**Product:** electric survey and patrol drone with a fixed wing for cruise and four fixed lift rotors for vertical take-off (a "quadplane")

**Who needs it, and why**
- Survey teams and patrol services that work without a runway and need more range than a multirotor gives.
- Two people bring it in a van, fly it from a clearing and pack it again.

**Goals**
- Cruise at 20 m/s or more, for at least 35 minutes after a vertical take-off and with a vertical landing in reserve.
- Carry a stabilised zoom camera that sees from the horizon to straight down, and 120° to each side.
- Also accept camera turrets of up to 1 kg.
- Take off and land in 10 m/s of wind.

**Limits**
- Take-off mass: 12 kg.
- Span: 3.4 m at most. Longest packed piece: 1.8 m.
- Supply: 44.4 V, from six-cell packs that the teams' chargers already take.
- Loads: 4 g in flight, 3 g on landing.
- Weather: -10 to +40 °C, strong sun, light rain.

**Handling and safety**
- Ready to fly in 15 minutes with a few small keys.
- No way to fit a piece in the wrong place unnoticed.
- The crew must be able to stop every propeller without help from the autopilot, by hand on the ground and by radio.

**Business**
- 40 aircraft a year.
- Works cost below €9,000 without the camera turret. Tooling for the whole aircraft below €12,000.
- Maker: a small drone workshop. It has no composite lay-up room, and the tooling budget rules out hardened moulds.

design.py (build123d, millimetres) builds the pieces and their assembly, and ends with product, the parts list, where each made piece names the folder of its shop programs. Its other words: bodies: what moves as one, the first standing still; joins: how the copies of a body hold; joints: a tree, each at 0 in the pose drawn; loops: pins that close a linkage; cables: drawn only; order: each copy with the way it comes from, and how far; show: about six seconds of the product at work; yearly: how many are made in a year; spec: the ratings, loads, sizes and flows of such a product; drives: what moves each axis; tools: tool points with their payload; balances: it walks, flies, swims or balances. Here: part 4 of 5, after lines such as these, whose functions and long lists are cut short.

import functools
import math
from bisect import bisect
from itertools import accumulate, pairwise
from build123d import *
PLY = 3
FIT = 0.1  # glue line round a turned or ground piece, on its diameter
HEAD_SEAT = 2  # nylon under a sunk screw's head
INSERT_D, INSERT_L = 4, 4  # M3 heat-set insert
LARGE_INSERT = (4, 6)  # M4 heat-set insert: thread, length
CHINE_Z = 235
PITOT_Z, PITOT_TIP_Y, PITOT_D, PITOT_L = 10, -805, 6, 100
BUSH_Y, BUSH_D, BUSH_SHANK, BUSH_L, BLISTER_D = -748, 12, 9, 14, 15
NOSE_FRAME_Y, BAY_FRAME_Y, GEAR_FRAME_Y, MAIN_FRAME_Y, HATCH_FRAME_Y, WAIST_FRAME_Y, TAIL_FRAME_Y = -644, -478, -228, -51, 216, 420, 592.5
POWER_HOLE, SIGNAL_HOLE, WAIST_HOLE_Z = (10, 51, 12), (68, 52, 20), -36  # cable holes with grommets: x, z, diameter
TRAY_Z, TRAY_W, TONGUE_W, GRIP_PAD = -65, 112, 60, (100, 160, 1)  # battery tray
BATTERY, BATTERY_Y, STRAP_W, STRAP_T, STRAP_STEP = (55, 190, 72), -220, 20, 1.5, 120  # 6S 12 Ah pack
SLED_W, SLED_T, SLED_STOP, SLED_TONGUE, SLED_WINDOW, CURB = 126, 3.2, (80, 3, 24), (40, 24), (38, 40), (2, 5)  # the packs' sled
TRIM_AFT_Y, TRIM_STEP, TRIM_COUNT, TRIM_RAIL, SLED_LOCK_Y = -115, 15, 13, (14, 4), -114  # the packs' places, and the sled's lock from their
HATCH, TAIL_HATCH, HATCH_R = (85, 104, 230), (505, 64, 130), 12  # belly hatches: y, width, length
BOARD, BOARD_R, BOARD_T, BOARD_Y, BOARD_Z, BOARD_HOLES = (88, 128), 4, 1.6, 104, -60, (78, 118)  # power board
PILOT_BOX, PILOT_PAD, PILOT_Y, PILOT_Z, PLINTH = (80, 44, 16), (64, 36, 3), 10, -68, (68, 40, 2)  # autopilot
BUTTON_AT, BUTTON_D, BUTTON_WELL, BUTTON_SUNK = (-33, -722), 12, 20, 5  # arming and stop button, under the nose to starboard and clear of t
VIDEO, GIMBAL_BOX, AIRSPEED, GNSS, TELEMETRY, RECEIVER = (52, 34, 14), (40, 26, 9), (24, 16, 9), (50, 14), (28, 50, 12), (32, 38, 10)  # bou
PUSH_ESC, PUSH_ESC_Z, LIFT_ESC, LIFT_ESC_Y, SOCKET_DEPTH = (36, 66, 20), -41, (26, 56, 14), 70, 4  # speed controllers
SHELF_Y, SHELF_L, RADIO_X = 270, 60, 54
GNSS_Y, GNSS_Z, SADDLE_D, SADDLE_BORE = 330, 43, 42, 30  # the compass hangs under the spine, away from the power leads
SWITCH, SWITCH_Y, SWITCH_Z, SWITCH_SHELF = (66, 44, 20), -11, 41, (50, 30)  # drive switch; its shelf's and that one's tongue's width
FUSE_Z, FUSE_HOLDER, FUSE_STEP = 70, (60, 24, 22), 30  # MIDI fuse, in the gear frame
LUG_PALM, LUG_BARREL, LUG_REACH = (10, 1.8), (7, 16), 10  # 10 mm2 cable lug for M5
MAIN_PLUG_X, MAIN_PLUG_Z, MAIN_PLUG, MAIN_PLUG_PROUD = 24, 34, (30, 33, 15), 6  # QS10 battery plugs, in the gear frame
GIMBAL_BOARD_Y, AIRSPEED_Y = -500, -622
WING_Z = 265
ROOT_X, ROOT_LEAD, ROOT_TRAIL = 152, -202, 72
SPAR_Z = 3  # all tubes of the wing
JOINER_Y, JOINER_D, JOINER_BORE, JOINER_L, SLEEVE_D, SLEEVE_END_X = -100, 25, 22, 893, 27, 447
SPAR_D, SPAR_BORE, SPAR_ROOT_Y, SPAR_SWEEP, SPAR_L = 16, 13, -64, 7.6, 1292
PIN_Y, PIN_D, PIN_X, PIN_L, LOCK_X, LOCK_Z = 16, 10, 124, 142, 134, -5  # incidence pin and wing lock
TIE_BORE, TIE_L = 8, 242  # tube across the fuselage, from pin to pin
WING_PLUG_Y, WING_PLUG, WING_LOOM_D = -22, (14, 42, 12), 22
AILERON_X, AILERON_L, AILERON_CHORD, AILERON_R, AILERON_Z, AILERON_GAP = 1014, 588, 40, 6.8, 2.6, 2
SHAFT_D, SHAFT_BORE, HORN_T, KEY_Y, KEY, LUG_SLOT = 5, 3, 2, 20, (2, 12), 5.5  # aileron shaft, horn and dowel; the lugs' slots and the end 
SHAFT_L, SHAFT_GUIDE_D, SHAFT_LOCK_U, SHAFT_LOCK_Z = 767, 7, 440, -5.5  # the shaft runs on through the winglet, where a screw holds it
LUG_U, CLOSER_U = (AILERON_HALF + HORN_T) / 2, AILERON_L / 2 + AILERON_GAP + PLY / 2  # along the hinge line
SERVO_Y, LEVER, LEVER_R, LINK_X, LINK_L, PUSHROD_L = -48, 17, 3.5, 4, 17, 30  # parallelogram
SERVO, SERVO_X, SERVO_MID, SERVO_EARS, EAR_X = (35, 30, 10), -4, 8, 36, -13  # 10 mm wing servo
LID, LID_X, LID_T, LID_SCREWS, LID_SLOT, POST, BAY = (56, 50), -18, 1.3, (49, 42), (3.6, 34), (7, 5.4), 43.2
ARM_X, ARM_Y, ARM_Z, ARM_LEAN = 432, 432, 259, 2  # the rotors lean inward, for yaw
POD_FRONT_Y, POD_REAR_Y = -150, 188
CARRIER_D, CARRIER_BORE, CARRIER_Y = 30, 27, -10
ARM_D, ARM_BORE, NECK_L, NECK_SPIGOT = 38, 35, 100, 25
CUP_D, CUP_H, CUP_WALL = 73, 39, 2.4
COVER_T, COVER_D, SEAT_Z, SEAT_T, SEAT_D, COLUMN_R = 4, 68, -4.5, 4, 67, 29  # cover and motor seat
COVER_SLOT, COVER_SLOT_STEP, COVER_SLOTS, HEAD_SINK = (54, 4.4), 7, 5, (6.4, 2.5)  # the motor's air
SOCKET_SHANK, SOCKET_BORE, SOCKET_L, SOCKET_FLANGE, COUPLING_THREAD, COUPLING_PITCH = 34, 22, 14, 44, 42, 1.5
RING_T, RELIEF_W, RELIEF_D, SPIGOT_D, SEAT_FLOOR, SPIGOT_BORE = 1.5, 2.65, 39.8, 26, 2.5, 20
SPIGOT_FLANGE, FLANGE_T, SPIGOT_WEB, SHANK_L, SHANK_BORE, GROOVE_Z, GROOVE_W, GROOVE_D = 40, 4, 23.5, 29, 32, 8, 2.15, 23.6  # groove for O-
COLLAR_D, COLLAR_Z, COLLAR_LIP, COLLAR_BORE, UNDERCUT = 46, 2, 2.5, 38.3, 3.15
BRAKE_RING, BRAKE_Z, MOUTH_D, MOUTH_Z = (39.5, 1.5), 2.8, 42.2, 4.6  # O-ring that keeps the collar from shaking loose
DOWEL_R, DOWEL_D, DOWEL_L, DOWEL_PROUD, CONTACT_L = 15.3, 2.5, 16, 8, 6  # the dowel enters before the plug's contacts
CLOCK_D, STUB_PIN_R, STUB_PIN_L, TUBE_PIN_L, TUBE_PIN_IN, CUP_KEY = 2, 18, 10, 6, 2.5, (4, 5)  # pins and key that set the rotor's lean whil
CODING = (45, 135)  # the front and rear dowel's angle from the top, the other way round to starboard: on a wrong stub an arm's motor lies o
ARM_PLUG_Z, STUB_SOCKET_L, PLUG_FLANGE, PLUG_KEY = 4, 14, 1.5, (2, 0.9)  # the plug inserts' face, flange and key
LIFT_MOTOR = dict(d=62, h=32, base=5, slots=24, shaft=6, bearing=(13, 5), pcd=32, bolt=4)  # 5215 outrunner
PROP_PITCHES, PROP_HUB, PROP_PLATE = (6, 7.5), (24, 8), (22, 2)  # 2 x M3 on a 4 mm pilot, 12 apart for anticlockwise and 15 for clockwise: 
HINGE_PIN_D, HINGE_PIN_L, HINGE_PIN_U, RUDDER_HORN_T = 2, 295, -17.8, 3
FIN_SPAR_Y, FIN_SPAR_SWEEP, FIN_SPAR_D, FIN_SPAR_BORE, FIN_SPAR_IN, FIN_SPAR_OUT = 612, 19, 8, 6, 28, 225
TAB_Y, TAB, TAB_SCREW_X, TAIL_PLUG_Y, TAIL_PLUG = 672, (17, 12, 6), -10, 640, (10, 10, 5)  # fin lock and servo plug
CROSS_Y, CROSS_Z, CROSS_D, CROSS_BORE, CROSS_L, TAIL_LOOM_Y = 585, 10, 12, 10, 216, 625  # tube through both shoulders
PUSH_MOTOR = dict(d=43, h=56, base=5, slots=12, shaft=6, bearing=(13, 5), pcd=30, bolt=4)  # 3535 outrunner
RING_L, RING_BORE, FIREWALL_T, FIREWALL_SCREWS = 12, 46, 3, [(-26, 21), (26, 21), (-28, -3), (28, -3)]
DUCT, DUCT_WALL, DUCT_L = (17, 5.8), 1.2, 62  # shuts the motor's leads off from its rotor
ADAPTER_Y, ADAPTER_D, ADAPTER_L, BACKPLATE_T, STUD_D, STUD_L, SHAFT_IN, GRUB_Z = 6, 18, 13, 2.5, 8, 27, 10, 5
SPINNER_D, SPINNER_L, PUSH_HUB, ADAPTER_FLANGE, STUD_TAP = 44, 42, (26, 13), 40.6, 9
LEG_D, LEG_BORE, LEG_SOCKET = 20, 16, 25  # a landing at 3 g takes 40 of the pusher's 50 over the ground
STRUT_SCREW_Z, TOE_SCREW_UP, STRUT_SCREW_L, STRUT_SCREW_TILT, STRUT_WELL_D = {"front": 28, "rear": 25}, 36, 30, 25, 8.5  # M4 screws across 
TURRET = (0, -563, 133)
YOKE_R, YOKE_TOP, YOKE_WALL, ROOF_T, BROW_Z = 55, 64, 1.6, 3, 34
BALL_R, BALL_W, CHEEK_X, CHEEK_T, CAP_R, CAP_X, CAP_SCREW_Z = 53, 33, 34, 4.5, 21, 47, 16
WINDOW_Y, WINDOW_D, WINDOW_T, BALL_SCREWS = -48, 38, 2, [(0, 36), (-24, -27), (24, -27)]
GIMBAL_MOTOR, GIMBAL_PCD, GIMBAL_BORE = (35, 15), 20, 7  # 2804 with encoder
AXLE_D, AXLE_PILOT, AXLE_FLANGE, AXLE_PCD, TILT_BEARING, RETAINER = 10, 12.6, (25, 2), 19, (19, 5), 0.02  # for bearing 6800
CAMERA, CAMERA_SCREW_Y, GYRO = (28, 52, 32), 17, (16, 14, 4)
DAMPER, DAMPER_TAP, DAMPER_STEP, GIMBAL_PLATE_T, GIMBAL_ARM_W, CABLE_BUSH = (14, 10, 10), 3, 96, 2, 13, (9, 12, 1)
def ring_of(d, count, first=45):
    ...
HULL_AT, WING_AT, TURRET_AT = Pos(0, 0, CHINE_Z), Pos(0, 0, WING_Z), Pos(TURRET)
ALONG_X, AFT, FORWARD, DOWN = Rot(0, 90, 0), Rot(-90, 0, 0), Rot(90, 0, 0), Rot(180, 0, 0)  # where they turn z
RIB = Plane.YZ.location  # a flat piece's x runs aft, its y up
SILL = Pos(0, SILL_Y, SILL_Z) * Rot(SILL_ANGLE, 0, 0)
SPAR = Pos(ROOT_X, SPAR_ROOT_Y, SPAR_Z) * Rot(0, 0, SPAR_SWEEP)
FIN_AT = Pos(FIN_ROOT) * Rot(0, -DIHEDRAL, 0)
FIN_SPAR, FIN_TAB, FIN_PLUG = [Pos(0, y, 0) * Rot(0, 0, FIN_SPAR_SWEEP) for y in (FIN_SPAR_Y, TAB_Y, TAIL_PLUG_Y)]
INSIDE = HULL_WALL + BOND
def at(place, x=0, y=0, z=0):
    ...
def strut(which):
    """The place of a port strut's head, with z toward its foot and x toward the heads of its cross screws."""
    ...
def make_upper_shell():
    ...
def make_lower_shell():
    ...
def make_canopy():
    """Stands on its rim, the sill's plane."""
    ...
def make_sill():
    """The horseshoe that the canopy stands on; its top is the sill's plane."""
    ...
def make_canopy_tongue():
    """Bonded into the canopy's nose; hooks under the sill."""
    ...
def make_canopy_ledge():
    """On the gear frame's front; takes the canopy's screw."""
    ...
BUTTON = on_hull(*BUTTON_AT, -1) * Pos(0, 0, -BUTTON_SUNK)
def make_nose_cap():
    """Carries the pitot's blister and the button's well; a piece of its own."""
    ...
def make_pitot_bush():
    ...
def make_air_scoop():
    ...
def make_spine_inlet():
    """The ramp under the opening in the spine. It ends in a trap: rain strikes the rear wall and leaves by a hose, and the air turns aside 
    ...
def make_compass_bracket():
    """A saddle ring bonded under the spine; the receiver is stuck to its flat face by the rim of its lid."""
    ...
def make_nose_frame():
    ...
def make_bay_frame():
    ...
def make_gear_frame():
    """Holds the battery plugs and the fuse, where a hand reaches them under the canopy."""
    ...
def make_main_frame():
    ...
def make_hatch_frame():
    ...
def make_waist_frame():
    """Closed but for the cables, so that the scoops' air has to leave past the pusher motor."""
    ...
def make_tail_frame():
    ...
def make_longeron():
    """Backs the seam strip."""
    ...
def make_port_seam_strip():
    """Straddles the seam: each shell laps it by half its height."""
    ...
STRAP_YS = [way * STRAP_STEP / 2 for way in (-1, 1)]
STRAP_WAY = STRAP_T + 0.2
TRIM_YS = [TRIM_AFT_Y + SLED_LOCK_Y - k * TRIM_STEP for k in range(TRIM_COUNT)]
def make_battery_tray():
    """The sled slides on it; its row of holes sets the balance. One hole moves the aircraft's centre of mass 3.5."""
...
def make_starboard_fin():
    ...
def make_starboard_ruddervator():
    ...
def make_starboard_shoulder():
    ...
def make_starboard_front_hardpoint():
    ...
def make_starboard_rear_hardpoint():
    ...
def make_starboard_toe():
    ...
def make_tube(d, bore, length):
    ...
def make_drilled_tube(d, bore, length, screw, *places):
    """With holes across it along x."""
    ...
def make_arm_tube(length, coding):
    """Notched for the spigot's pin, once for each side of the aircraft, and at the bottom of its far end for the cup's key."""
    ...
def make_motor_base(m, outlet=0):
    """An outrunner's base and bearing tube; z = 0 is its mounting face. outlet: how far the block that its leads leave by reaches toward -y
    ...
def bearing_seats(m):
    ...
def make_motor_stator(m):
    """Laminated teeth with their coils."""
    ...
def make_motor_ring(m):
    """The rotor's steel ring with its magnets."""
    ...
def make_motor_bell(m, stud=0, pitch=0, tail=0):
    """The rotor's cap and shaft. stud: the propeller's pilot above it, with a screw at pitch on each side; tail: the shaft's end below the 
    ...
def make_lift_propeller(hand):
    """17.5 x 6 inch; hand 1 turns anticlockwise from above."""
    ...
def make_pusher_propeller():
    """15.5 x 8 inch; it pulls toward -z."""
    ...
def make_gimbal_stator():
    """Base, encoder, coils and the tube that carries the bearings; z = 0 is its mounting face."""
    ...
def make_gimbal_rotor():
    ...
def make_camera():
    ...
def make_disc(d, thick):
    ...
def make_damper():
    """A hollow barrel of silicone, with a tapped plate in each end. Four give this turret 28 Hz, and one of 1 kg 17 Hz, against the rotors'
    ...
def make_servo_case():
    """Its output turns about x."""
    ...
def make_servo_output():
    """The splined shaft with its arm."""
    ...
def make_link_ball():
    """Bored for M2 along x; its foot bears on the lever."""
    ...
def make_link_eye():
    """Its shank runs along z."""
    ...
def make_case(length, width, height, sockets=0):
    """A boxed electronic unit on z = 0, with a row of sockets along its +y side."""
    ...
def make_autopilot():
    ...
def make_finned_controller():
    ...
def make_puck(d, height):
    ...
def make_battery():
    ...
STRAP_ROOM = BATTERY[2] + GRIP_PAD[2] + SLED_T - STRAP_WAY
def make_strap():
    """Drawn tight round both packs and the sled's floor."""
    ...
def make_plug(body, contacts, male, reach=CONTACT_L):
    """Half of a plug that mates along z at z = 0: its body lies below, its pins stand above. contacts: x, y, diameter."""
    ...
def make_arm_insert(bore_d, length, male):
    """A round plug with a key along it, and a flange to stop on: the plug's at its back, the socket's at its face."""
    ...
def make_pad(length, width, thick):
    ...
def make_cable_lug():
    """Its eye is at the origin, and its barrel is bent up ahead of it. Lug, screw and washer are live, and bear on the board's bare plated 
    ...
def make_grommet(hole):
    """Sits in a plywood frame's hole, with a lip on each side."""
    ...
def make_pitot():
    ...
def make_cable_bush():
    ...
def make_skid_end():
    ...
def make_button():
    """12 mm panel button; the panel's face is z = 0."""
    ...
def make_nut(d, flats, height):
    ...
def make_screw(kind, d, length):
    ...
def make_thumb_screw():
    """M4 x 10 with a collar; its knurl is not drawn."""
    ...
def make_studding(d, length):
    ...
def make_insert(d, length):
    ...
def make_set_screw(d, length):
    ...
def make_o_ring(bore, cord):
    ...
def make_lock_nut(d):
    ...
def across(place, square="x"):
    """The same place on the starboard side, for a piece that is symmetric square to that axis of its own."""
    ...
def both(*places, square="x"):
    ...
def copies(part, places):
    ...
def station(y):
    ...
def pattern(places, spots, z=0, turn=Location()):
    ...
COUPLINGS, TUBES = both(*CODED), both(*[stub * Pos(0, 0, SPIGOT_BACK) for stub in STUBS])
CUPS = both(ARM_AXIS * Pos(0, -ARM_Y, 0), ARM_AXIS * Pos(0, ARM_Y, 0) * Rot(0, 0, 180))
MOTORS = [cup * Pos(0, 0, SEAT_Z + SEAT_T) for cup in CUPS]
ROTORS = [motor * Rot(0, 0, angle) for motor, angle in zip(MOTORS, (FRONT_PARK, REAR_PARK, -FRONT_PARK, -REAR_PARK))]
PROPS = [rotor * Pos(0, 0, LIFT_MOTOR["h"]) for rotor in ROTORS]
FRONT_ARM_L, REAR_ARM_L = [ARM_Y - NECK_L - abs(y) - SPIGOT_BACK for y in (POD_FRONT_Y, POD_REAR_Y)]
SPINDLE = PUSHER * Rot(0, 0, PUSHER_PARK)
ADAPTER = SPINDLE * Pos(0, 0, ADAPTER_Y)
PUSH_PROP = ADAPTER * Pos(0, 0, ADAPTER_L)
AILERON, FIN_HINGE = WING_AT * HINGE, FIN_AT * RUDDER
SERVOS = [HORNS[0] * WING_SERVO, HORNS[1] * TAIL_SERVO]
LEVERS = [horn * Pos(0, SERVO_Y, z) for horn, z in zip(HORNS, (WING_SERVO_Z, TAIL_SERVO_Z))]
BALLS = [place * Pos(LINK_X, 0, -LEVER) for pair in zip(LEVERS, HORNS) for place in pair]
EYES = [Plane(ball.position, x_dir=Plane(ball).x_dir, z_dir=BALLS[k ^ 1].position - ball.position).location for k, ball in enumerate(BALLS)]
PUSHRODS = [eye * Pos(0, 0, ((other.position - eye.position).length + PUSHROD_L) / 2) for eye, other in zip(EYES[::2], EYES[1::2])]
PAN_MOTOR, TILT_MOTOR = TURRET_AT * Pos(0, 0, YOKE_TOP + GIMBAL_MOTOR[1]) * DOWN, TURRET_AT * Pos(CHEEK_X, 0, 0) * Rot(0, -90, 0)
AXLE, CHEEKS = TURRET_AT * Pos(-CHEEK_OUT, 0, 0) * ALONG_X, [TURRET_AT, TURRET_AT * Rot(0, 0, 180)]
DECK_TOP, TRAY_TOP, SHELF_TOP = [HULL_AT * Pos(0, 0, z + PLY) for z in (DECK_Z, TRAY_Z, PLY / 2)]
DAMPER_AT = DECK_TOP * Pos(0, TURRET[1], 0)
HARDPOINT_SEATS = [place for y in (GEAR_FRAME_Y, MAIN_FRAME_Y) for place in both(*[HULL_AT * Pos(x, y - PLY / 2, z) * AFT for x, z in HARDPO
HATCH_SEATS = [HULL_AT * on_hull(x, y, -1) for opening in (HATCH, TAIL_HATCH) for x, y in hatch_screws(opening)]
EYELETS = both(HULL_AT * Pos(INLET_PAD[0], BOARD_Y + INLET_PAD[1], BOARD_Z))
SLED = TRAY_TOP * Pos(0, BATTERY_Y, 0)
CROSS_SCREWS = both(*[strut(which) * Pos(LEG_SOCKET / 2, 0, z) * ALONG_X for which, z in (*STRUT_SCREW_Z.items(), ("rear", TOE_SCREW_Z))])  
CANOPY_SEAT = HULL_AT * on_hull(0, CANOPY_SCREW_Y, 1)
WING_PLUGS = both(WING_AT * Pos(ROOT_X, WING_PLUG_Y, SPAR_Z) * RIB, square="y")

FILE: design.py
TAIL_PLUGS = both(FIN_AT * FIN_PLUG * RIB, square="y")
MAIN_PLUGS = both(station(GEAR_FRAME_Y) * Pos(MAIN_PLUG_X, MAIN_PLUG_Z, MAIN_PLUG_PROUD))
ARM_PLUG_L, MAIN_POLE, MAIN_REACH = SPIGOT_WEB + PLUG_FLANGE - ARM_PLUG_Z, 8, 12
ARM_PINS = [(-4, 0, 3.5), (4, 0, 3.5), (-2.5, 6, 1), (0, 6, 1), (2.5, 6, 1)]
WING_PINS = [(x, 0, 3.6) for x in (-17, -10, 10, 17)] + [(x, y, 1) for x in (-4, 0, 4) for y in (-2.5, 2.5)]
TAIL_PINS, MAIN_PINS = [(x, 0, 0.8) for x in (-2.5, 0, 2.5)], [(x, 0, 10) for x in (-MAIN_POLE, MAIN_POLE)]

if __name__ == "__main__":
    large_insert, long_tapping = make_insert(*LARGE_INSERT), make_screw("TAPPING", 2.2, 9.5)
    insert, button_m3x6, tapping = make_insert(3, INSERT_L), make_screw("ISO7380", 3, 6), make_screw("TAPPING", 2.2, 6.5)
    assembly = Compound(children=[
        HULL_AT * make_lower_shell(),  # Lower shell-1
        HULL_AT * make_upper_shell(),  # Upper shell-1
        HULL_AT * make_nose_cap(),  # Nose cap-1
        HULL_AT * Pos(0, BUSH_Y, PITOT_Z) * FORWARD * make_pitot_bush(),  # Pitot bush-1
        HULL_AT * Pos(0, PITOT_TIP_Y + PITOT_L, PITOT_Z) * FORWARD * make_pitot(),  # Pitot tube-1
        HULL_AT * SILL * make_canopy(),  # Canopy-1
        HULL_AT * SILL * make_canopy_tongue(),  # Canopy tongue-1
        HULL_AT * SILL * Pos(0, 0, -PLY / 2) * make_sill(),  # Sill-1
        HULL_AT * make_canopy_ledge(),  # Canopy ledge-1
        CANOPY_SEAT * Pos(0, 0, -INSIDE) * large_insert,  # Canopy insert-1
        CANOPY_SEAT * Pos(0, 0, 0.07) * make_screw("ISO7380", 4, 8),  # Canopy screw-1
        HULL_AT * make_air_scoop(),  # Air scoop-1
        HULL_AT * make_spine_inlet(),  # Spine inlet-1
        HULL_AT * make_compass_bracket(),  # Compass bracket-1
        station(NOSE_FRAME_Y) * make_nose_frame(),  # Nose frame-1
        station(BAY_FRAME_Y) * make_bay_frame(),  # Bay frame-1
        station(GEAR_FRAME_Y) * make_gear_frame(),  # Gear frame-1
        station(MAIN_FRAME_Y) * make_main_frame(),  # Main frame-1
        station(HATCH_FRAME_Y) * make_hatch_frame(),  # Hatch frame-1
        station(WAIST_FRAME_Y) * make_waist_frame(),  # Waist frame-1
        station(TAIL_FRAME_Y) * make_tail_frame(),  # Tail frame-1
        *copies(make_longeron(), both(HULL_AT, square="z")),  # Longeron
        HULL_AT * make_port_seam_strip(),  # Port seam strip-1
        HULL_AT * make_starboard_seam_strip(),  # Starboard seam strip-1
        TRAY_TOP * Pos(0, 0, -PLY / 2) * make_battery_tray(),  # Battery tray-1
        TRAY_TOP * Pos(0, 0, -PLY - TRIM_RAIL[1]) * make_trim_rail(),  # Trim rail-1
        HULL_AT * Pos(0, 0, SWITCH_Z - PLY / 2) * make_switch_shelf(),  # Switch shelf-1
        DECK_TOP * Pos(0, 0, -PLY / 2) * make_turret_deck(),  # Turret deck-1
        SHELF_TOP * Pos(0, SHELF_Y, -PLY / 2) * make_radio_shelf(),  # Radio shelf-1
        *copies(make_grommet(POWER_HOLE[2]), both(station(MAIN_FRAME_Y) * Pos(*POWER_HOLE[:2]))),  # Power grommet
        *copies(make_grommet(SIGNAL_HOLE[2]), [*[place for y in (GEAR_FRAME_Y, MAIN_FRAME_Y) for place in both(station(y) * Pos(*SIGNAL_HOLE[:2]))], station(WAIST_FRAME_Y) * Pos(0, WAIST_HOLE_Z)]),  # Loom grommet

        HULL_AT * make_hatch_rim(),  # Hatch rim-1
        HULL_AT * make_avionics_hatch(),  # Avionics hatch-1
        HULL_AT * make_tail_hatch_rim(),  # Tail hatch rim-1
        HULL_AT * make_tail_hatch(),  # Tail hatch-1
        *copies(insert, pattern(HATCH_SEATS, [(0, 0)], -INSIDE - 0.1)),  # Hatch insert
        *copies(button_m3x6, pattern(HATCH_SEATS, [(0, 0)], 0.02)),  # Hatch screw
        HULL_AT * Pos(0, BOARD_Y, BOARD_Z) * make_power_board(),  # Power board-1
        *copies(insert, pattern([HULL_AT], BOARD_SCREWS, BOARD_Z)),  # Board insert
        *copies(button_m3x6, pattern([HULL_AT], BOARD_SCREWS, BOARD_Z + BOARD_T)),  # Board screw
        *copies(make_cable_lug(), pattern(EYELETS, [(0, 0)], BOARD_T)),  # Cable lug
        *copies(make_screw("ISO7380", 5, 12), pattern(EYELETS, [(0, 0)], BOARD_T + LUG_PALM[1])),  # Lug screw
        *copies(make_tube(10, 5.3, 1), pattern(EYELETS, [(0, 0)], -1)),  # Lug washer
        *copies(make_lock_nut(5), pattern(EYELETS, [(0, 0)], -1, DOWN)),  # Lug nut
        HULL_AT * Pos(0, PILOT_Y, PILOT_Z) * make_pad(*PILOT_PAD),  # Autopilot pad-1
        HULL_AT * Pos(0, PILOT_Y, PILOT_Z + PILOT_PAD[2]) * make_autopilot(),  # Autopilot-1
        HULL_AT * BUTTON * make_button(),  # Arming button-1
        HULL_AT * BUTTON * Pos(0, 0, -HEAD_SEAT - 2.5) * make_nut(BUTTON_D, 14, 2.5),  # Button nut-1
        SLED * make_battery_sled(),  # Battery sled-1
        SLED * Pos(0, SLED_LOCK_Y, SLED_T) * make_thumb_screw(),  # Sled screw-1
        SLED * Pos(0, 0, SLED_T) * make_pad(*GRIP_PAD),  # Battery pad-1

        *copies(make_battery(), both(SLED * Pos(BATTERY[0] / 2, 0, SLED_T + GRIP_PAD[2]))),  # Battery
        *copies(make_strap(), [SLED * Pos(0, y, STRAP_WAY + STRAP_ROOM / 2) for y in STRAP_YS]),  # Battery strap
        *copies(make_plug(MAIN_PLUG, MAIN_PINS, True, MAIN_REACH), MAIN_PLUGS),  # Main plug
        *copies(make_plug(MAIN_PLUG, MAIN_PINS, False, MAIN_REACH), [place * DOWN for place in MAIN_PLUGS]),  # Battery socket
        station(GEAR_FRAME_Y) * Pos(0, FUSE_Z, -FUSE_HOLDER[2] / 2) * make_case(*FUSE_HOLDER),  # Main fuse-1
        HULL_AT * Pos(0, SWITCH_Y, SWITCH_Z) * Rot(0, 0, 90) * make_case(*SWITCH, 3),  # Drive switch-1
        SHELF_TOP * Pos(0, SHELF_Y, 0) * Rot(0, 0, 180) * make_case(*VIDEO, 2),  # Video link-1
        DECK_TOP * Pos(0, GIMBAL_BOARD_Y, 0) * make_case(*GIMBAL_BOX, 3),  # Gimbal controller-1
        DECK_TOP * Pos(0, AIRSPEED_Y, 0) * make_case(*AIRSPEED, 1),  # Airspeed sensor-1
        HULL_AT * Pos(0, GNSS_Y, GNSS_Z) * make_puck(*GNSS),  # Satellite receiver-1
        SHELF_TOP * Pos(RADIO_X, SHELF_Y, 0) * Rot(0, 0, 180) * make_case(*TELEMETRY, 1),  # Telemetry radio-1
        SHELF_TOP * Pos(-RADIO_X, SHELF_Y, 0) * Rot(0, 0, 180) * make_case(*RECEIVER, 3),  # Control receiver-1
        HULL_AT * Pos(0, TAIL_HATCH[0], PUSH_ESC_Z) * make_finned_controller(),  # Pusher controller-1

        Pos(-ROOT_X, JOINER_Y, WING_Z + SPAR_Z) * ALONG_X * make_tube(SLEEVE_D, JOINER_D + FIT, 2 * ROOT_X),  # Centre sleeve-1
        Pos(-JOINER_L / 2, JOINER_Y, WING_Z + SPAR_Z) * ALONG_X * make_tube(JOINER_D, JOINER_BORE, JOINER_L),  # Wing joiner-1
        WING_AT * Pos(-TIE_L / 2, PIN_Y, SPAR_Z) * ALONG_X * make_tube(PIN_D, TIE_BORE, TIE_L),  # Tie tube-1
        WING_AT * make_port_root_fairing(),  # Port root fairing-1
        WING_AT * make_starboard_root_fairing(),  # Starboard root fairing-1
        WING_AT * make_port_strake(),  # Port strake-1
        WING_AT * make_starboard_strake(),  # Starboard strake-1
        *copies(make_plug(WING_PLUG, WING_PINS, False), WING_PLUGS),  # Wing socket
        *copies(make_plug(WING_PLUG, WING_PINS, True), [place * DOWN for place in WING_PLUGS]),  # Wing plug
        WING_AT * make_port_upper_skin(),  # Port upper skin-1
        WING_AT * make_starboard_upper_skin(),  # Starboard upper skin-1
        WING_AT * make_port_inner_skin(),  # Port inner skin-1
        WING_AT * make_starboard_inner_skin(),  # Starboard inner skin-1
        WING_AT * make_port_outer_skin(),  # Port outer skin-1
        WING_AT * make_starboard_outer_skin(),  # Starboard outer skin-1
        WING_AT * make_port_winglet(),  # Port winglet-1
        WING_AT * make_starboard_winglet(),  # Starboard winglet-1
        WING_AT * make_port_arm_pod(),  # Port arm pod-1
        WING_AT * make_starboard_arm_pod(),  # Starboard arm pod-1
        *copies(make_tube(SPAR_D, SPAR_BORE, SPAR_L), both(WING_AT * SPAR * Pos(1.1, 0, 0) * ALONG_X)),  # Wing spar
        *copies(make_spar_socket(), both(WING_AT * SPAR_SOCKET, square="z")),  # Spar socket
        *copies(make_tube(SLEEVE_D, JOINER_D + FIT, SLEEVE_END_X - ROOT_X), both(WING_AT * Pos(ROOT_X, JOINER_Y, SPAR_Z) * ALONG_X)),  # Wing sleeve
        *copies(make_incidence_pin(), both(WING_AT * Pos(PIN_X, PIN_Y, SPAR_Z) * ALONG_X)),  # Incidence pin
        *copies(make_screw("ISO4762", 4, 12), both(WING_AT * Pos(LOCK_X, PIN_Y, LOCK_Z) * DOWN)),  # Wing lock screw
        *copies(make_root_rib(), both(WING_AT * RIBS["root"], square="z")),  # Root rib
        *copies(make_inner_rib(), both(WING_AT * RIBS["inner"], square="z")),  # Inner rib
        *copies(make_aileron_rib(), both(WING_AT * RIBS["aileron"], square="z")),  # Aileron rib
        *copies(make_first_hinge_rib(), both(WING_AT * RIBS["first hinge"], square="z")),  # First hinge rib
        *copies(make_second_hinge_rib(), both(WING_AT * RIBS["second hinge"], square="z")),  # Second hinge rib
        *copies(make_outer_rib(), both(WING_AT * RIBS["outer"], square="z")),  # Outer rib
        *copies(make_rear_spar(), both(WING_AT * REAR_SPAR, square="z")),  # Rear spar
        WING_AT * make_port_root_core(),  # Port root core-1
        WING_AT * make_starboard_root_core(),  # Starboard root core-1
        WING_AT * make_port_inner_core(),  # Port inner core-1
        WING_AT * make_starboard_inner_core(),  # Starboard inner core-1
        WING_AT * make_port_middle_core(),  # Port middle core-1
        WING_AT * make_starboard_middle_core(),  # Starboard middle core-1
        WING_AT * make_port_aileron_core(),  # Port aileron core-1
        WING_AT * make_starboard_aileron_core(),  # Starboard aileron core-1
        WING_AT * make_port_nose_core(),  # Port nose core-1
        WING_AT * make_starboard_nose_core(),  # Starboard nose core-1
        *copies(make_hinge_lug(), both(*[AILERON * Pos(u, 0, 0) * RIB for u in (-LUG_U, LUG_U)], square="z")),  # Hinge lug
        *copies(make_aileron_half(), both(*[AILERON * Pos(u, 0, 0) for u in (-LUG_U, LUG_U)])),  # Aileron half
        *copies(make_aileron_horn(), both(AILERON * RIB, square="z")),  # Aileron horn
        *copies(make_disc(*KEY), both(AILERON * Pos(-KEY[1] / 2, KEY_Y, -KEY_Y * AILERON_Z / AILERON_CHORD) * ALONG_X)),  # Horn dowel
        *copies(make_drilled_tube(SHAFT_D, SHAFT_BORE, SHAFT_L, 2.2, AILERON_L / 2 + SHAFT_LOCK_U), both(AILERON * Pos(-AILERON_L / 2, 0, 0) * ALONG_X, square="y")),  # Aileron shaft
        *copies(long_tapping, both(AILERON * Pos(SHAFT_LOCK_U, 0, SHAFT_LOCK_Z) * DOWN)),  # Shaft screw
        SERVOS[0] * make_port_servo_frame(),  # Port servo frame-1
        across(SERVOS[0]) * make_starboard_servo_frame(),  # Starboard servo frame-1

        *copies(make_servo_lid(), [place * Pos(0, -SERVO_MID, 0) for place in both(*[servo * Pos(0, SERVO_MID, 0) for servo in SERVOS], square="y")]),  # Servo lid
        *copies(make_servo_case(), both(*SERVOS, square="z")),  # Servo
        *copies(make_servo_output(), both(*LEVERS, square="y")),  # Servo arm
        *copies(tapping, both(*[servo * Pos(EAR_X + 2, y, 0) * ALONG_X for servo in SERVOS for y in EAR_YS])),  # Servo screw
        *copies(tapping, both(*pattern(SERVOS, LID_HOLES, LID_Z - LID_T, DOWN))),  # Lid screw
        *copies(make_link_ball(), both(*BALLS, square="y")),  # Link ball
        *copies(make_link_eye(), both(*EYES)),  # Ball link
        *copies(make_studding(2, PUSHROD_L), both(*PUSHRODS)),  # Pushrod
        *copies(make_nut(2, 4, 1.6), both(*pattern(EYES, [(0, 0)], LINK_L))),  # Pushrod nut
        *copies(make_screw("ISO4762", 2, 10), both(*[ball * Pos(2, 0, 0) * ALONG_X for ball in BALLS])),  # Link screw
        *copies(make_nut(2, 4, 1.6), both(*[ball * Pos(HORN_T / 2 - LINK_X - lever - 1.6, 0, 0) * ALONG_X * Rot(0, 0, 30) for ball, lever in zip(BALLS, [HORN_T] * 3 + [RUDDER_HORN_T])])),  # Link nut

        *copies(make_tube(CARRIER_D, CARRIER_BORE, POD_REAR_Y - CARRIER_Y), both(Pos(ARM_X, CARRIER_Y, ARM_Z) * AFT)),  # Carrier tube
        *copies(make_arm_socket(), COUPLINGS),  # Arm socket
        *copies(make_disc(DOWEL_D, DOWEL_L), pattern(COUPLINGS, [(0, DOWEL_R)], DOWEL_Z)),  # Arm dowel
        *copies(make_disc(CLOCK_D, STUB_PIN_L), pattern(COUPLINGS, [(0, -STUB_PIN_R)], -STUB_PIN_L / 2)),  # Stub pin
        *copies(make_disc(CLOCK_D, TUBE_PIN_L), pattern(COUPLINGS, [(0, -TUBE_PIN_R)], TUBE_PIN_Z, FORWARD)),  # Tube pin
        *copies(make_arm_spigot(), COUPLINGS),  # Arm spigot
        *copies(make_o_ring(23, 1.5), pattern(COUPLINGS, [(0, 0)], GROOVE_Z + GROOVE_W / 2)),  # Arm seal
        *copies(make_o_ring(*BRAKE_RING), pattern(COUPLINGS, [(0, 0)], BRAKE_Z)),  # Collar ring
        *copies(make_arm_collar(), COUPLINGS),  # Arm collar
        *copies(make_arm_insert(SOCKET_BORE, STUB_SOCKET_L, False), pattern(COUPLINGS, [(0, 0)], ARM_PLUG_Z)),  # Stub socket
        *copies(make_arm_insert(SPIGOT_BORE, ARM_PLUG_L, True), pattern(COUPLINGS, [(0, 0)], ARM_PLUG_Z, Rot(0, 180, 0))),  # Arm plug
        *copies(make_arm_tube(FRONT_ARM_L, CODING[0]), TUBES[::2]),  # Front arm
        *copies(make_arm_tube(REAR_ARM_L, CODING[1]), TUBES[1::2]),  # Rear arm
        *copies(make_motor_cup(), CUPS),  # Motor cup
        *copies(make_motor_seat(), pattern(CUPS, [(0, 0)], SEAT_Z)),  # Motor seat
        *copies(make_cup_cover(), pattern(CUPS, [(0, 0)], -CUP_H / 2, DOWN)),  # Cup cover
        *copies(make_case(*LIFT_ESC), pattern(CUPS, [(0, LIFT_ESC_Y)], -LIFT_ESC[2] / 2)),  # Lift controller
        *copies(make_screw("ISO7380", 3, 16), pattern(CUPS, COLUMNS, HEAD_SINK[1] - CUP_H / 2, DOWN)),  # Cover screw
        *copies(make_screw("ISO7380", 4, 8), pattern(CUPS, bolt_circle(LIFT_MOTOR), SEAT_Z, DOWN)),  # Lift motor screw
        *copies(make_motor_base(LIFT_MOTOR), MOTORS[::3]),  # Anticlockwise motor base
        *copies(make_motor_stator(LIFT_MOTOR), MOTORS[::3]),  # Anticlockwise motor stator
        *copies(make_tube(LIFT_MOTOR["bearing"][0], LIFT_MOTOR["shaft"], LIFT_MOTOR["bearing"][1]), [motor * Pos(0, 0, z) for motor in MOTORS[::3] for z in bearing_seats(LIFT_MOTOR)]),  # Anticlockwise motor bearing
        *copies(make_motor_ring(LIFT_MOTOR), ROTORS[::3]),  # Anticlockwise motor magnets
        *copies(make_motor_bell(LIFT_MOTOR, stud=5, pitch=PROP_PITCHES[0]), ROTORS[::3]),  # Anticlockwise motor bell
        *copies(make_motor_base(LIFT_MOTOR), MOTORS[1:3]),  # Clockwise motor base
        *copies(make_motor_stator(LIFT_MOTOR), MOTORS[1:3]),  # Clockwise motor stator
        *copies(make_tube(LIFT_MOTOR["bearing"][0], LIFT_MOTOR["shaft"], LIFT_MOTOR["bearing"][1]), [motor * Pos(0, 0, z) for motor in MOTORS[1:3] for z in bearing_seats(LIFT_MOTOR)]),  # Clockwise motor bearing
        *copies(make_motor_ring(LIFT_MOTOR), ROTORS[1:3]),  # Clockwise motor magnets
        *copies(make_motor_bell(LIFT_MOTOR, stud=5, pitch=PROP_PITCHES[1]), ROTORS[1:3]),  # Clockwise motor bell
        *copies(make_lift_propeller(1), [PROPS[0], PROPS[3]]),  # Anticlockwise propeller
        *copies(make_lift_propeller(-1), [PROPS[1], PROPS[2]]),  # Clockwise propeller
        *copies(make_propeller_plate(), [prop * Pos(0, 0, PROP_HUB[1]) * Rot(0, 0, turn) for prop, turn in zip(PROPS, (0, 90, 90, 0))]),  # Propeller plate
        *copies(make_screw("ISO7380", 3, 14), [prop * Pos(0, side * PROP_PITCHES[hand], PROP_HUB[1] + PROP_PLATE[1]) for prop, hand in zip(PROPS, (0, 1, 1, 0)) for side in (-1, 1)]),  # Propeller screw

        Pos(-CROSS_L / 2, CROSS_Y, CHINE_Z + CROSS_Z) * ALONG_X * make_tube(CROSS_D, CROSS_BORE, CROSS_L),  # Tail cross tube-1
        make_port_shoulder(),  # Port shoulder-1
        make_starboard_shoulder(),  # Starboard shoulder-1
        FIN_AT * make_port_fin(),  # Port fin-1
        across(FIN_AT) * make_starboard_fin(),  # Starboard fin-1
        FIN_HINGE * make_port_ruddervator(),  # Port ruddervator-1
        across(FIN_HINGE) * make_starboard_ruddervator(),  # Starboard ruddervator-1
        *copies(make_hinge_pin(), both(FIN_HINGE * Pos(HINGE_PIN_U, 0, 0) * ALONG_X)),  # Hinge pin
        *copies(make_tube(FIN_SPAR_D, FIN_SPAR_BORE, FIN_SPAR_IN + FIN_SPAR_OUT), both(FIN_AT * FIN_SPAR * Pos(-FIN_SPAR_IN, 0, 0) * ALONG_X)),  # Fin spar
        *copies(insert, both(FIN_AT * FIN_TAB * Pos(TAB_SCREW_X, 0, -TAB[2] / 2) * DOWN)),  # Fin insert
        *copies(button_m3x6, both(FIN_AT * FIN_TAB * Pos(TAB_SCREW_X, 0, -TAB[2] / 2 - HEAD_SEAT) * DOWN)),  # Fin lock screw
        *copies(make_plug(TAIL_PLUG, TAIL_PINS, False), TAIL_PLUGS),  # Tail socket
        *copies(make_plug(TAIL_PLUG, TAIL_PINS, True), [place * DOWN for place in TAIL_PLUGS]),  # Fin plug

        PUSHER * make_tail_ring(),  # Tail ring-1
        *copies(insert, pattern([PUSHER], FIREWALL_HOLES)),  # Ring insert
        PUSHER * make_pusher_mount(),  # Pusher mount-1
        *copies(make_screw("ISO7380", 3, 8), pattern([PUSHER], FIREWALL_HOLES, FIREWALL_T)),  # Mount screw
        *copies(make_screw("ISO7380", 4, 8), pattern([PUSHER], bolt_circle(PUSH_MOTOR), FIREWALL_T)),  # Pusher motor screw
        PUSHER * DOWN * make_motor_base(PUSH_MOTOR, outlet=DUCT_R + DUCT[1] - 0.5),  # Pusher motor base-1
        PUSHER * DOWN * make_motor_stator(PUSH_MOTOR),  # Pusher motor stator-1
        *copies(make_tube(PUSH_MOTOR["bearing"][0], PUSH_MOTOR["shaft"], PUSH_MOTOR["bearing"][1]), [PUSHER * DOWN * Pos(0, 0, z) for z in bearing_seats(PUSH_MOTOR)]),  # Pusher motor bearing
        SPINDLE * DOWN * make_motor_ring(PUSH_MOTOR),  # Pusher motor magnets-1
        SPINDLE * DOWN * make_motor_bell(PUSH_MOTOR, tail=ADAPTER_Y + SHAFT_IN - 1.5),  # Pusher motor bell-1
        ADAPTER * make_propeller_adapter(),  # Propeller adapter-1
        *copies(make_set_screw(4, 6), [ADAPTER * Pos(0, 0, GRUB_Z) * turn * Pos(0, 0, 8.5) for turn in (AFT, FORWARD)]),  # Adapter screw
        PUSH_PROP * make_pusher_propeller(),  # Pusher propeller-1
        PUSH_PROP * Pos(0, 0, PUSH_HUB[1]) * make_tube(16, 8.4, 1.6),  # Propeller washer-1
        PUSH_PROP * Pos(0, 0, PUSH_HUB[1] + 1.6) * make_lock_nut(STUD_D),  # Propeller nut-1
        PUSH_PROP * make_spinner(),  # Spinner-1
        PUSH_PROP * Pos(0, 0, SPINNER_SEAT) * make_screw("ISO4762", 3, 10),  # Spinner screw-1

        HULL_AT * make_port_front_hardpoint(),  # Port front hardpoint-1
        HULL_AT * make_starboard_front_hardpoint(),  # Starboard front hardpoint-1
        HULL_AT * make_port_rear_hardpoint(),  # Port rear hardpoint-1
        HULL_AT * make_starboard_rear_hardpoint(),  # Starboard rear hardpoint-1
        *copies(insert, HARDPOINT_SEATS),  # Hardpoint insert
        *copies(make_screw("ISO7380", 3, 8), pattern(HARDPOINT_SEATS, [(0, 0)], PLY)),  # Hardpoint screw
        *copies(make_drilled_tube(LEG_D, LEG_BORE, strut_length("front"), 4, STRUT_SCREW_Z["front"]), both(strut("front"), square="y")),  # Front strut
        *copies(make_drilled_tube(LEG_D, LEG_BORE, strut_length("rear"), 4, STRUT_SCREW_Z["rear"], TOE_SCREW_Z), both(strut("rear"), square="y")),  # Rear strut
        *copies(make_screw("ISO7380", 4, STRUT_SCREW_L), CROSS_SCREWS),  # Strut screw
        *copies(large_insert, pattern(CROSS_SCREWS, [(0, 0)], -STRUT_SCREW_L, DOWN)),  # Strut insert
        make_port_toe(),  # Port toe-1
        make_starboard_toe(),  # Starboard toe-1
        *copies(make_tube(LEG_D, LEG_BORE, SKID_L), both(SKID)),  # Skid
        *copies(make_skid_end(), both(SKID * Pos(0, 0, SKID_L))),  # Skid end

        *copies(make_damper(), pattern([DAMPER_AT], DAMPERS)),  # Gimbal damper
        *copies(button_m3x6, pattern([DAMPER_AT], DAMPERS, -PLY, DOWN)),  # Damper screw
        *copies(make_screw("ISO7380", 3, 5), pattern([DAMPER_AT], DAMPERS, DAMPER[1] + GIMBAL_PLATE_T)),  # Gimbal plate screw
        DAMPER_AT * Pos(0, 0, DAMPER[1]) * make_gimbal_plate(),  # Gimbal plate-1
        DAMPER_AT * Pos(0, 0, DAMPER[1] + GIMBAL_PLATE_T) * make_cable_bush(),  # Cable bush-1
        *copies(make_gimbal_stator(), [PAN_MOTOR, TILT_MOTOR]),  # Gimbal motor stator
        *copies(make_gimbal_rotor(), [PAN_MOTOR, TILT_MOTOR]),  # Gimbal motor rotor
        *copies(make_screw("ISO4762", 2.5, 5), pattern([PAN_MOTOR], ring_of(GIMBAL_PCD, 4), -GIMBAL_PLATE_T, DOWN)),  # Pan stator screw
        *copies(make_screw("ISO4762", 2.5, 6), pattern([PAN_MOTOR], ring_of(GIMBAL_PCD, 4), GIMBAL_MOTOR[1] + ROOF_T)),  # Pan rotor screw
        *copies(make_screw("ISO4762", 2.5, 8), pattern([TILT_MOTOR], ring_of(GIMBAL_PCD, 4), -CHEEK_T, DOWN)),  # Tilt stator screw
        *copies(make_screw("ISO4762", 2.5, 5), pattern([TILT_MOTOR], ring_of(GIMBAL_PCD, 4), GIMBAL_MOTOR[1] + HEAD_SEAT)),  # Tilt rotor screw
        TURRET_AT * make_turret_yoke(),  # Turret yoke-1
        *copies(make_cheek_cap(), CHEEKS),  # Cheek cap
        *copies(tapping, [cheek * Pos(CHEEK_OUT + HEAD_SEAT, 0, z) * ALONG_X for cheek in CHEEKS for z in (-CAP_SCREW_Z, CAP_SCREW_Z)]),  # Cap screw
        AXLE * make_tilt_axle(),  # Tilt axle-1
        *copies(tapping, pattern([AXLE], ring_of(AXLE_PCD, 4), -AXLE_FLANGE[1], DOWN)),  # Axle screw
        AXLE * Pos(0, 0, AXLE_SHOULDER) * make_tube(12.9, AXLE_D, TILT_BEARING[1]),  # Tilt bearing inner ring-1
        AXLE * Pos(0, 0, AXLE_SHOULDER) * make_tube(TILT_BEARING[0], 13, TILT_BEARING[1]),  # Tilt bearing outer ring-1
        AXLE * Pos(0, 0, AXLE_SHOULDER) * make_bearing_sleeve(),  # Bearing sleeve-1
        TURRET_AT * make_ball_drive_half(),  # Ball drive half-1
        TURRET_AT * make_ball_bearing_half(),  # Ball bearing half-1
        *copies(long_tapping, [TURRET_AT * Pos(-HEAD_SEAT, y, z) * Rot(0, -90, 0) for y, z in BALL_SCREWS]),  # Ball shell screw
        TURRET_AT * make_camera(),  # Camera-1
        TURRET_AT * Pos(0, 0, CAMERA[2] / 2) * make_case(*GYRO),  # Camera gyro-1
        *copies(make_screw("ISO4762", 2, 6), [TURRET_AT * Pos(-CAMERA[0] / 2 - HEAD_SEAT, y, 0) * Rot(0, -90, 0) for y in (-CAMERA_SCREW_Y, CAMERA_SCREW_Y)]),  # Camera screw
        TURRET_AT * Pos(0, WINDOW_Y, 0) * AFT * make_disc(WINDOW_D, WINDOW_T),  # Camera window-1
    ])


# ---- the product
SIDES = ("Port", "Starboard")
CORNERS = ("port front", "port rear", "starboard front", "starboard rear")
SURFACES = ("port aileron", "port ruddervator", "starboard aileron", "starboard ruddervator")
WHITE, BLACK = "white paint", "black paint"


def n(name, k=0, count=1):
    """The copies of the k-th set."""
    return [f"{name}-{k * count + i + 1}" for i in range(count)]


def xyz(vector):
    return [round(v, 4) for v in vector]


def way(place, x=0, y=0, z=0):
    return at(place, x, y, z) - place.position


def sided(vector, side):
    x, y, z = vector
    return xyz((-x if side else x, y, z))


def made(names, material, finish, **more):
    return {name: {"folder": name.lower().replace(" ", "_"), "material": material, "finish": finish, **more} for name in names}


def handed(*names):
    return [f"{side} {name}" for name in names for side in SIDES]


def bought(name, material, finish, grams, threads=None, **more):
    return {"bought": name, "material": material, "finish": finish, "grams": grams, **({"threads": threads} if threads else {}), **more}


def carbon(d, bore, length, work=""):
    return bought(f"carbon fibre tube {d} x {bore:g}, {length:g} long{work}", "carbon fibre", "#161616 plastic", round(math.pi / 4 * (d * d - bore * bore) * length * 1.55e-3, 1))


def thread(d, start, end, male=False, pitch=None):
    return {"male": male, "d": d, "pitch": pitch or {2: 0.4, 2.5: 0.45, 3: 0.5, 4: 0.7, 8: 1.25}[d], "from": xyz(start), "to": xyz(end)}


def outrunner(name, title, m, grams, bell_threads=None):
    return {f"{name} base": bought(title, "aluminium 7075", "black anodised", grams[0], [thread(m["bolt"], (x, y, 0), (x, y, m["base"])) for x, y in bolt_circle(m)]),
            f"{name} stator": bought(title, "copper on silicon steel", "copper", grams[1]),
            f"{name} bearing": bought(title, "bearing steel", "steel", 2.7),
            f"{name} magnets": bought(title, "steel and neodymium", "blackened steel", grams[2]),
            f"{name} bell": bought(title, "aluminium and steel", "chrome", grams[3], bell_threads)}


GIMBAL_NAME, SERVO_NAME, LINK_NAME = "brushless gimbal motor 2804 with magnetic encoder, hollow shaft, 12 V, 0.1 N m", "digital wing servo 30 x 10 x 35, metal gears, 7.4 V, 1 N m", "ball link M2 with brass ball"
STANDARD = {
    "ISO7380 M3x5": ["Gimbal plate screw"], "ISO7380 M3x6": ["Hatch screw", "Board screw", "Fin lock screw", "Damper screw"], "ISO7380 M3x8": ["Mount screw", "Hardpoint screw"], "ISO7380 M3x14": ["Propeller screw"], "ISO7380 M3x16": ["Cover screw"],
    "ISO7380 M4x30": ["Strut screw"], "ISO7380 M5x12": ["Lug screw"], "ISO7089 M5": ["Lug washer"], "ISO7040 M5": ["Lug nut"],
    "ISO7380 M4x8": ["Canopy screw", "Lift motor screw", "Pusher motor screw"], "ISO4762 M2x6": ["Camera screw"], "ISO4762 M2x10": ["Link screw"], "ISO4762 M2.5x5": ["Pan stator screw", "Tilt rotor screw"],
    "ISO4762 M2.5x6": ["Pan rotor screw"], "ISO4762 M2.5x8": ["Tilt stator screw"], "ISO4762 M3x10": ["Spinner screw"], "ISO4762 M4x12": ["Wing lock screw"], "ISO4026 M4x6": ["Adapter screw"],
    "TAPPING 2.2x6.5": ["Servo screw", "Lid screw", "Cap screw", "Axle screw"], "TAPPING 2.2x9.5": ["Ball shell screw", "Shaft screw"], "ISO4032 M2": ["Link nut", "Pushrod nut"], "ISO7040 M8": ["Propeller nut"], "ISO7089 M8": ["Propeller washer"],
    "INSERT M3x4": ["Hatch insert", "Board insert", "Fin insert", "Ring insert", "Hardpoint insert"], "INSERT M4x6": ["Canopy insert", "Strut insert"],
    "ISO2338 2x6": ["Tube pin"], "ISO2338 2x10": ["Stub pin"], "ISO2338 2x12": ["Horn dowel"], "ISO2338 2.5x16": ["Arm dowel"],
    f"ROD M2x{PUSHROD_L}": ["Pushrod"], "ORING 23x1.5": ["Arm seal"], "ORING 39.5x1.5": ["Collar ring"], "BEARING 6800": ["Tilt bearing inner ring", "Tilt bearing outer ring"]}
FRAMES = ["Nose frame", "Bay frame", "Gear frame", "Main frame", "Hatch frame", "Waist frame", "Tail frame"]
OUTER_RIBS = ["Aileron rib", "First hinge rib", "Second hinge rib", "Outer rib"]
ALLOY = "aluminium 6061-T6"

pieces = {
    **made(["Lower shell", "Upper shell", *handed("upper skin", "inner skin", "outer skin")], "ASA", WHITE),
    **made(["Canopy"], "ASA", BLACK),
    **made(["Nose cap", "Spine inlet", "Avionics hatch", "Tail hatch", "Aileron half", "Servo lid", "Spinner", *handed("root fairing", "strake", "winglet", "arm pod", "shoulder", "fin", "ruddervator")], "PA12", WHITE),
    **made(["Air scoop", "Motor cup", "Turret yoke", "Cheek cap", "Ball drive half", "Ball bearing half", *handed("toe")], "PA12", BLACK),

    **made(["Canopy tongue", "Canopy ledge", "Hatch rim", "Tail hatch rim", "Tail ring", "Compass bracket", "Battery sled", *handed("servo frame", "front hardpoint", "rear hardpoint")], "PA12", "light grey plastic"),
    **made([*FRAMES, *OUTER_RIBS, "Inner rib", "Rear spar", "Longeron", "Battery tray", "Turret deck", "Radio shelf", "Switch shelf"], "plywood", "birch"),
    **made(handed(*[f"{bay} core" for bay in CORES]), "foam", "light blue foam"),
    **made(["Sill"], "plywood", BLACK),
    **made(["Hinge pin"], "stainless steel 304", "stainless steel"),
    **made(["Cup cover", "Gimbal plate", "Propeller plate"], ALLOY, "black anodised"),
    **made(["Pitot bush", "Root rib", "Aileron horn", "Pusher mount", "Arm spigot", "Tilt axle", "Bearing sleeve"], ALLOY, "aluminium"),
    **made(["Hinge lug"], ALLOY, "grey anodised"),
    **made(["Arm socket"], ALLOY, "aluminium", threads=[thread(COUPLING_THREAD, (0, 0, SOCKET_L), (0, 0, RING_T + RELIEF_W), True, COUPLING_PITCH)]),
    **made(["Arm collar"], ALLOY, "aluminium", threads=[thread(COUPLING_THREAD, (0, 0, MOUTH_Z), (0, 0, SPIGOT_BACK - UNDERCUT), False, COUPLING_PITCH)]),
    **made(["Motor seat"], ALLOY, "black anodised", threads=[thread(3, (x, y, 0), (x, y, SEAT_T)) for x, y in COLUMNS]),
    **made(["Trim rail"], ALLOY, "aluminium", threads=[thread(4, (0, y, 0), (0, y, TRIM_RAIL[1])) for y in TRIM_YS]),
    **made(["Spar socket"], "PA12", "light grey plastic"),
    **made(["Incidence pin", "Propeller adapter"], "aluminium 7075-T6", "aluminium"),
    **made(["Power board"], "FR4", "green"),
    **{name: {"bought": size} for size, names in STANDARD.items() for name in names},
    "Centre sleeve": carbon(SLEEVE_D, JOINER_D + FIT, 2 * ROOT_X), "Wing sleeve": carbon(SLEEVE_D, JOINER_D + FIT, SLEEVE_END_X - ROOT_X), "Wing joiner": carbon(JOINER_D, JOINER_BORE, JOINER_L), "Tie tube": carbon(PIN_D, TIE_BORE, TIE_L),
    "Wing spar": carbon(SPAR_D, SPAR_BORE, SPAR_L), "Aileron shaft": carbon(SHAFT_D, SHAFT_BORE, SHAFT_L, ", drilled"), "Carrier tube": carbon(CARRIER_D, CARRIER_BORE, POD_REAR_Y - CARRIER_Y),
    "Front arm": carbon(ARM_D, ARM_BORE, FRONT_ARM_L, ", notched"), "Rear arm": carbon(ARM_D, ARM_BORE, REAR_ARM_L, ", notched"), "Tail cross tube": carbon(CROSS_D, CROSS_BORE, CROSS_L),
    "Fin spar": carbon(FIN_SPAR_D, FIN_SPAR_BORE, FIN_SPAR_IN + FIN_SPAR_OUT), "Front strut": carbon(LEG_D, LEG_BORE, strut_length("front"), ", drilled"), "Rear strut": carbon(LEG_D, LEG_BORE, strut_length("rear"), ", drilled"),
    "Skid": carbon(LEG_D, LEG_BORE, SKID_L), "Skid end": bought("rubber end plug for tube 20 x 16", "rubber", "black rubber", 6),
    **{strip: bought("glass-epoxy laminate strip 24 x 0.5, 1360 long", "glass fibre", "#c8cfa8 plastic", 30, flexible=True) for strip in handed("seam strip")},
    **{name: piece for hand, pitch in zip(("Anticlockwise", "Clockwise"), PROP_PITCHES) for name, piece in outrunner(
        f"{hand} motor", f"brushless outrunner motor 5215, 200 KV, 44.4 V, 35 A, 1500 W, propeller screws {2 * pitch:g} apart", LIFT_MOTOR, (36, 135, 70, 42),
        [thread(3, (0, y, LIFT_MOTOR["h"]), (0, y, LIFT_MOTOR["h"] - 5.5)) for y in (-pitch, pitch)]).items()},
    **outrunner("Pusher motor", "brushless outrunner motor 3535, 220 KV, 44.4 V, 28 A, 1200 W", PUSH_MOTOR, (26, 150, 85, 32)),
    "Anticlockwise propeller": bought("carbon propeller 17.5 x 6 inch, anticlockwise, screws 12 apart", "carbon fibre", "#1e1e1e plastic", 38),
    "Clockwise propeller": bought("carbon propeller 17.5 x 6 inch, clockwise, screws 15 apart", "carbon fibre", "#1e1e1e plastic", 38),
    "Pusher propeller": bought("carbon pusher propeller 15.5 x 8 inch", "carbon fibre", "#161616 plastic", 42),
    "Lift controller": bought("brushless speed controller 12S 44.4 V 50 A for a 38 arm, opto-isolated, with capacitors and heat plate", "aluminium", "black anodised", 45),
    "Pusher controller": bought("brushless speed controller 12S 44.4 V 60 A with heat sink", "aluminium", "black anodised", 70),
    "Battery": bought("lithium polymer battery pack 6S 22.2 V 12 Ah 15C with protection board and thermistor", "lithium polymer", "#2c4f8c plastic", 1550),
    "Battery strap": bought("hook-and-loop battery strap 20 x 450", "fabric", "black fabric", 9, flexible=True),
    "Battery pad": bought("self-adhesive silicone grip pad 100 x 160 x 1", "silicone", "black rubber", 18),
    "Main fuse": bought("bolt-down MIDI fuse 150 A 58 V in its holder with lid", "PA6", "black plastic", 40), "Cable lug": bought("tube cable lug 10 mm2 for M5, bent 90 degrees", "copper", "tin", 5),
    "Power grommet": bought("rubber grommet for a 12 mm hole, 12 x 8, 3 mm panel", "rubber", "black rubber", 1, flexible=True),
    "Loom grommet": bought("rubber grommet for a 20 mm hole, 20 x 15, 3 mm panel", "rubber", "black rubber", 2.2, flexible=True),
    "Main plug": bought("QS10 plug, male, 180 A", "PA6", "black plastic", 30), "Battery socket": bought("QS10-S anti-spark socket, female, 180 A", "PA6", "black plastic", 30),
    "Drive switch": bought("solid-state power switch 60 V 200 A with pre-charge, button and radio inputs, and an unswitched outlet fused at 5 A", "aluminium", "black anodised", 95),
    "Sled screw": bought("knurled thumb screw M4 x 10, with collar, head 16 x 9.5, with locking patch", "stainless steel 303", "stainless steel", 8, [thread(4, (0, 0, 0), (0, 0, -10), True)]),
    "Wing plug": bought("mixed plug, male, 4 x 40 A and 6 signal contacts", "PBT-GF30", "black plastic", 14), "Wing socket": bought("mixed socket, female, 4 x 40 A and 6 signal contacts", "PBT-GF30", "black plastic", 14),
    "Arm plug": bought("keyed round plug insert 20, male, 2 x 40 A and 3 signal contacts", "PBT-GF30", "black plastic", 8), "Stub socket": bought("keyed round socket insert 22, female, 2 x 40 A and 3 signal contacts", "PBT-GF30", "black plastic", 8),
    "Fin plug": bought("servo plug, male, 3 contacts, 3 A", "PA6", "black plastic", 1), "Tail socket": bought("servo socket, female, 3 contacts, 3 A", "PA6", "black plastic", 1),
    "Autopilot": bought("autopilot with inertial unit, barometer and two supply inputs, 5 V 2.5 W", "PC", "#e0701c plastic", 60), "Autopilot pad": bought("adhesive damping foam pad 64 x 36 x 3", "foam", "grey foam", 2),
    "Satellite receiver": bought("satellite receiver with compass, 5 V 0.5 W", "ABS", "black plastic", 32), "Telemetry radio": bought("telemetry radio 900 MHz with aerial, 5 V 1 W", "aluminium", "aluminium", 22),
    "Control receiver": bought("control receiver 2.4 GHz with aerial, 5 V 0.5 W", "ABS", "black plastic", 10), "Video link": bought("video transmitter with aerial, 12 V 4 W", "aluminium", "aluminium", 45),
    "Gimbal controller": bought("two-axis gimbal controller, 12 V 6 W", "ABS", "black plastic", 14), "Airspeed sensor": bought("differential pressure sensor, 5 V", "ABS", "black plastic", 5),
    "Pitot tube": bought("pitot-static tube 6 x 100", "aluminium", "steel", 6),
    "Arming button": bought("sealed latching push button 12 mm with lamp, 12 V", "aluminium", "red plastic", 5, [thread(12, (0, 0, 0), (0, 0, -10), True, 0.75)]),
    "Button nut": bought("panel nut M12 x 0.75", "brass", "nickel", 1, [thread(12, (0, 0, 0), (0, 0, 2.5), False, 0.75)]),
    "Servo": bought(SERVO_NAME, "aluminium", "#8c1c1c paint", 25), "Servo arm": bought(SERVO_NAME, "aluminium", "black anodised", 2),
    "Ball link": bought(LINK_NAME, "PA6", "black plastic", 0.3, [thread(2, (0, 0, LINK_L), (0, 0, LINK_L - 9))]), "Link ball": bought(LINK_NAME, "brass", "brass", 0.4),
    "Gimbal motor stator": bought(GIMBAL_NAME, "aluminium and copper", "black anodised", 26, [thread(2.5, (x, y, 0), (x, y, 4)) for x, y in ring_of(GIMBAL_PCD, 4)]),
    "Gimbal motor rotor": bought(GIMBAL_NAME, "aluminium and steel", "grey anodised", 18, [thread(2.5, (x, y, GIMBAL_MOTOR[1]), (x, y, GIMBAL_MOTOR[1] - 3.5)) for x, y in ring_of(GIMBAL_PCD, 4)]),
    "Gimbal damper": bought("hollow silicone camera damper 14 x 10 M3, two tapped holes, 3 N/mm", "silicone", "black rubber", 2, [thread(3, (0, 0, 0), (0, 0, DAMPER_TAP)), thread(3, (0, 0, DAMPER[1]), (0, 0, DAMPER[1] - DAMPER_TAP))]),
    "Camera": bought("zoom block camera 10x, 12 V 3 W", "aluminium", "black anodised", 95, [thread(2, (-CAMERA[0] / 2, y, 0), (5 - CAMERA[0] / 2, y, 0)) for y in (-CAMERA_SCREW_Y, CAMERA_SCREW_Y)]),
    "Camera gyro": bought("inertial sensor for a gimbal controller, 5 V", "ABS", "black plastic", 2),
    "Cable bush": bought("nylon cable bush for a 9 hole", "PA6", "black plastic", 0.2),
    "Camera window": bought("coated glass window 38 x 2", "glass", "clear", 6),
}

LIFT_PROPS = ["Anticlockwise propeller-1", "Clockwise propeller-1", "Clockwise propeller-2", "Anticlockwise propeller-2"]
LIFT_DRIVES = [("Anticlockwise motor", 0), ("Clockwise motor", 0), ("Clockwise motor", 1), ("Anticlockwise motor", 1)]  # each corner's kind of motor, and which of that kind
bodies = {
    "airframe": [],
    "pusher": ["Pusher motor magnets-1", "Pusher motor bell-1", "Propeller adapter-1", *n("Adapter screw", 0, 2), "Pusher propeller-1", "Propeller washer-1", "Propeller nut-1", "Spinner-1", "Spinner screw-1"],
    "yoke": ["Gimbal motor rotor-1", "Gimbal motor stator-2", "Turret yoke-1", *n("Pan rotor screw", 0, 4), *n("Tilt stator screw", 0, 4), *n("Cheek cap", 0, 2), *n("Cap screw", 0, 4), "Tilt axle-1", *n("Axle screw", 0, 4), "Tilt bearing inner ring-1"],
    "ball": ["Gimbal motor rotor-2", *n("Tilt rotor screw", 0, 4), "Tilt bearing outer ring-1", "Bearing sleeve-1", "Ball drive half-1", "Ball bearing half-1", *n("Ball shell screw", 0, 3), "Camera-1", "Camera gyro-1", *n("Camera screw", 0, 2), "Camera window-1"]}
joints = [{"name": "pusher", "type": "hinge", "on": "airframe", "moves": "pusher", "at": xyz(PUSHER.position), "axis": [0, 1, 0]},
          {"name": "camera pan", "type": "hinge", "on": "airframe", "moves": "yoke", "at": xyz(PAN_MOTOR.position), "axis": [0, 0, 1], "range": [-160, 160]},
          {"name": "camera tilt", "type": "hinge", "on": "yoke", "moves": "ball", "at": list(TURRET), "axis": [1, 0, 0], "range": [-20, 100]}]
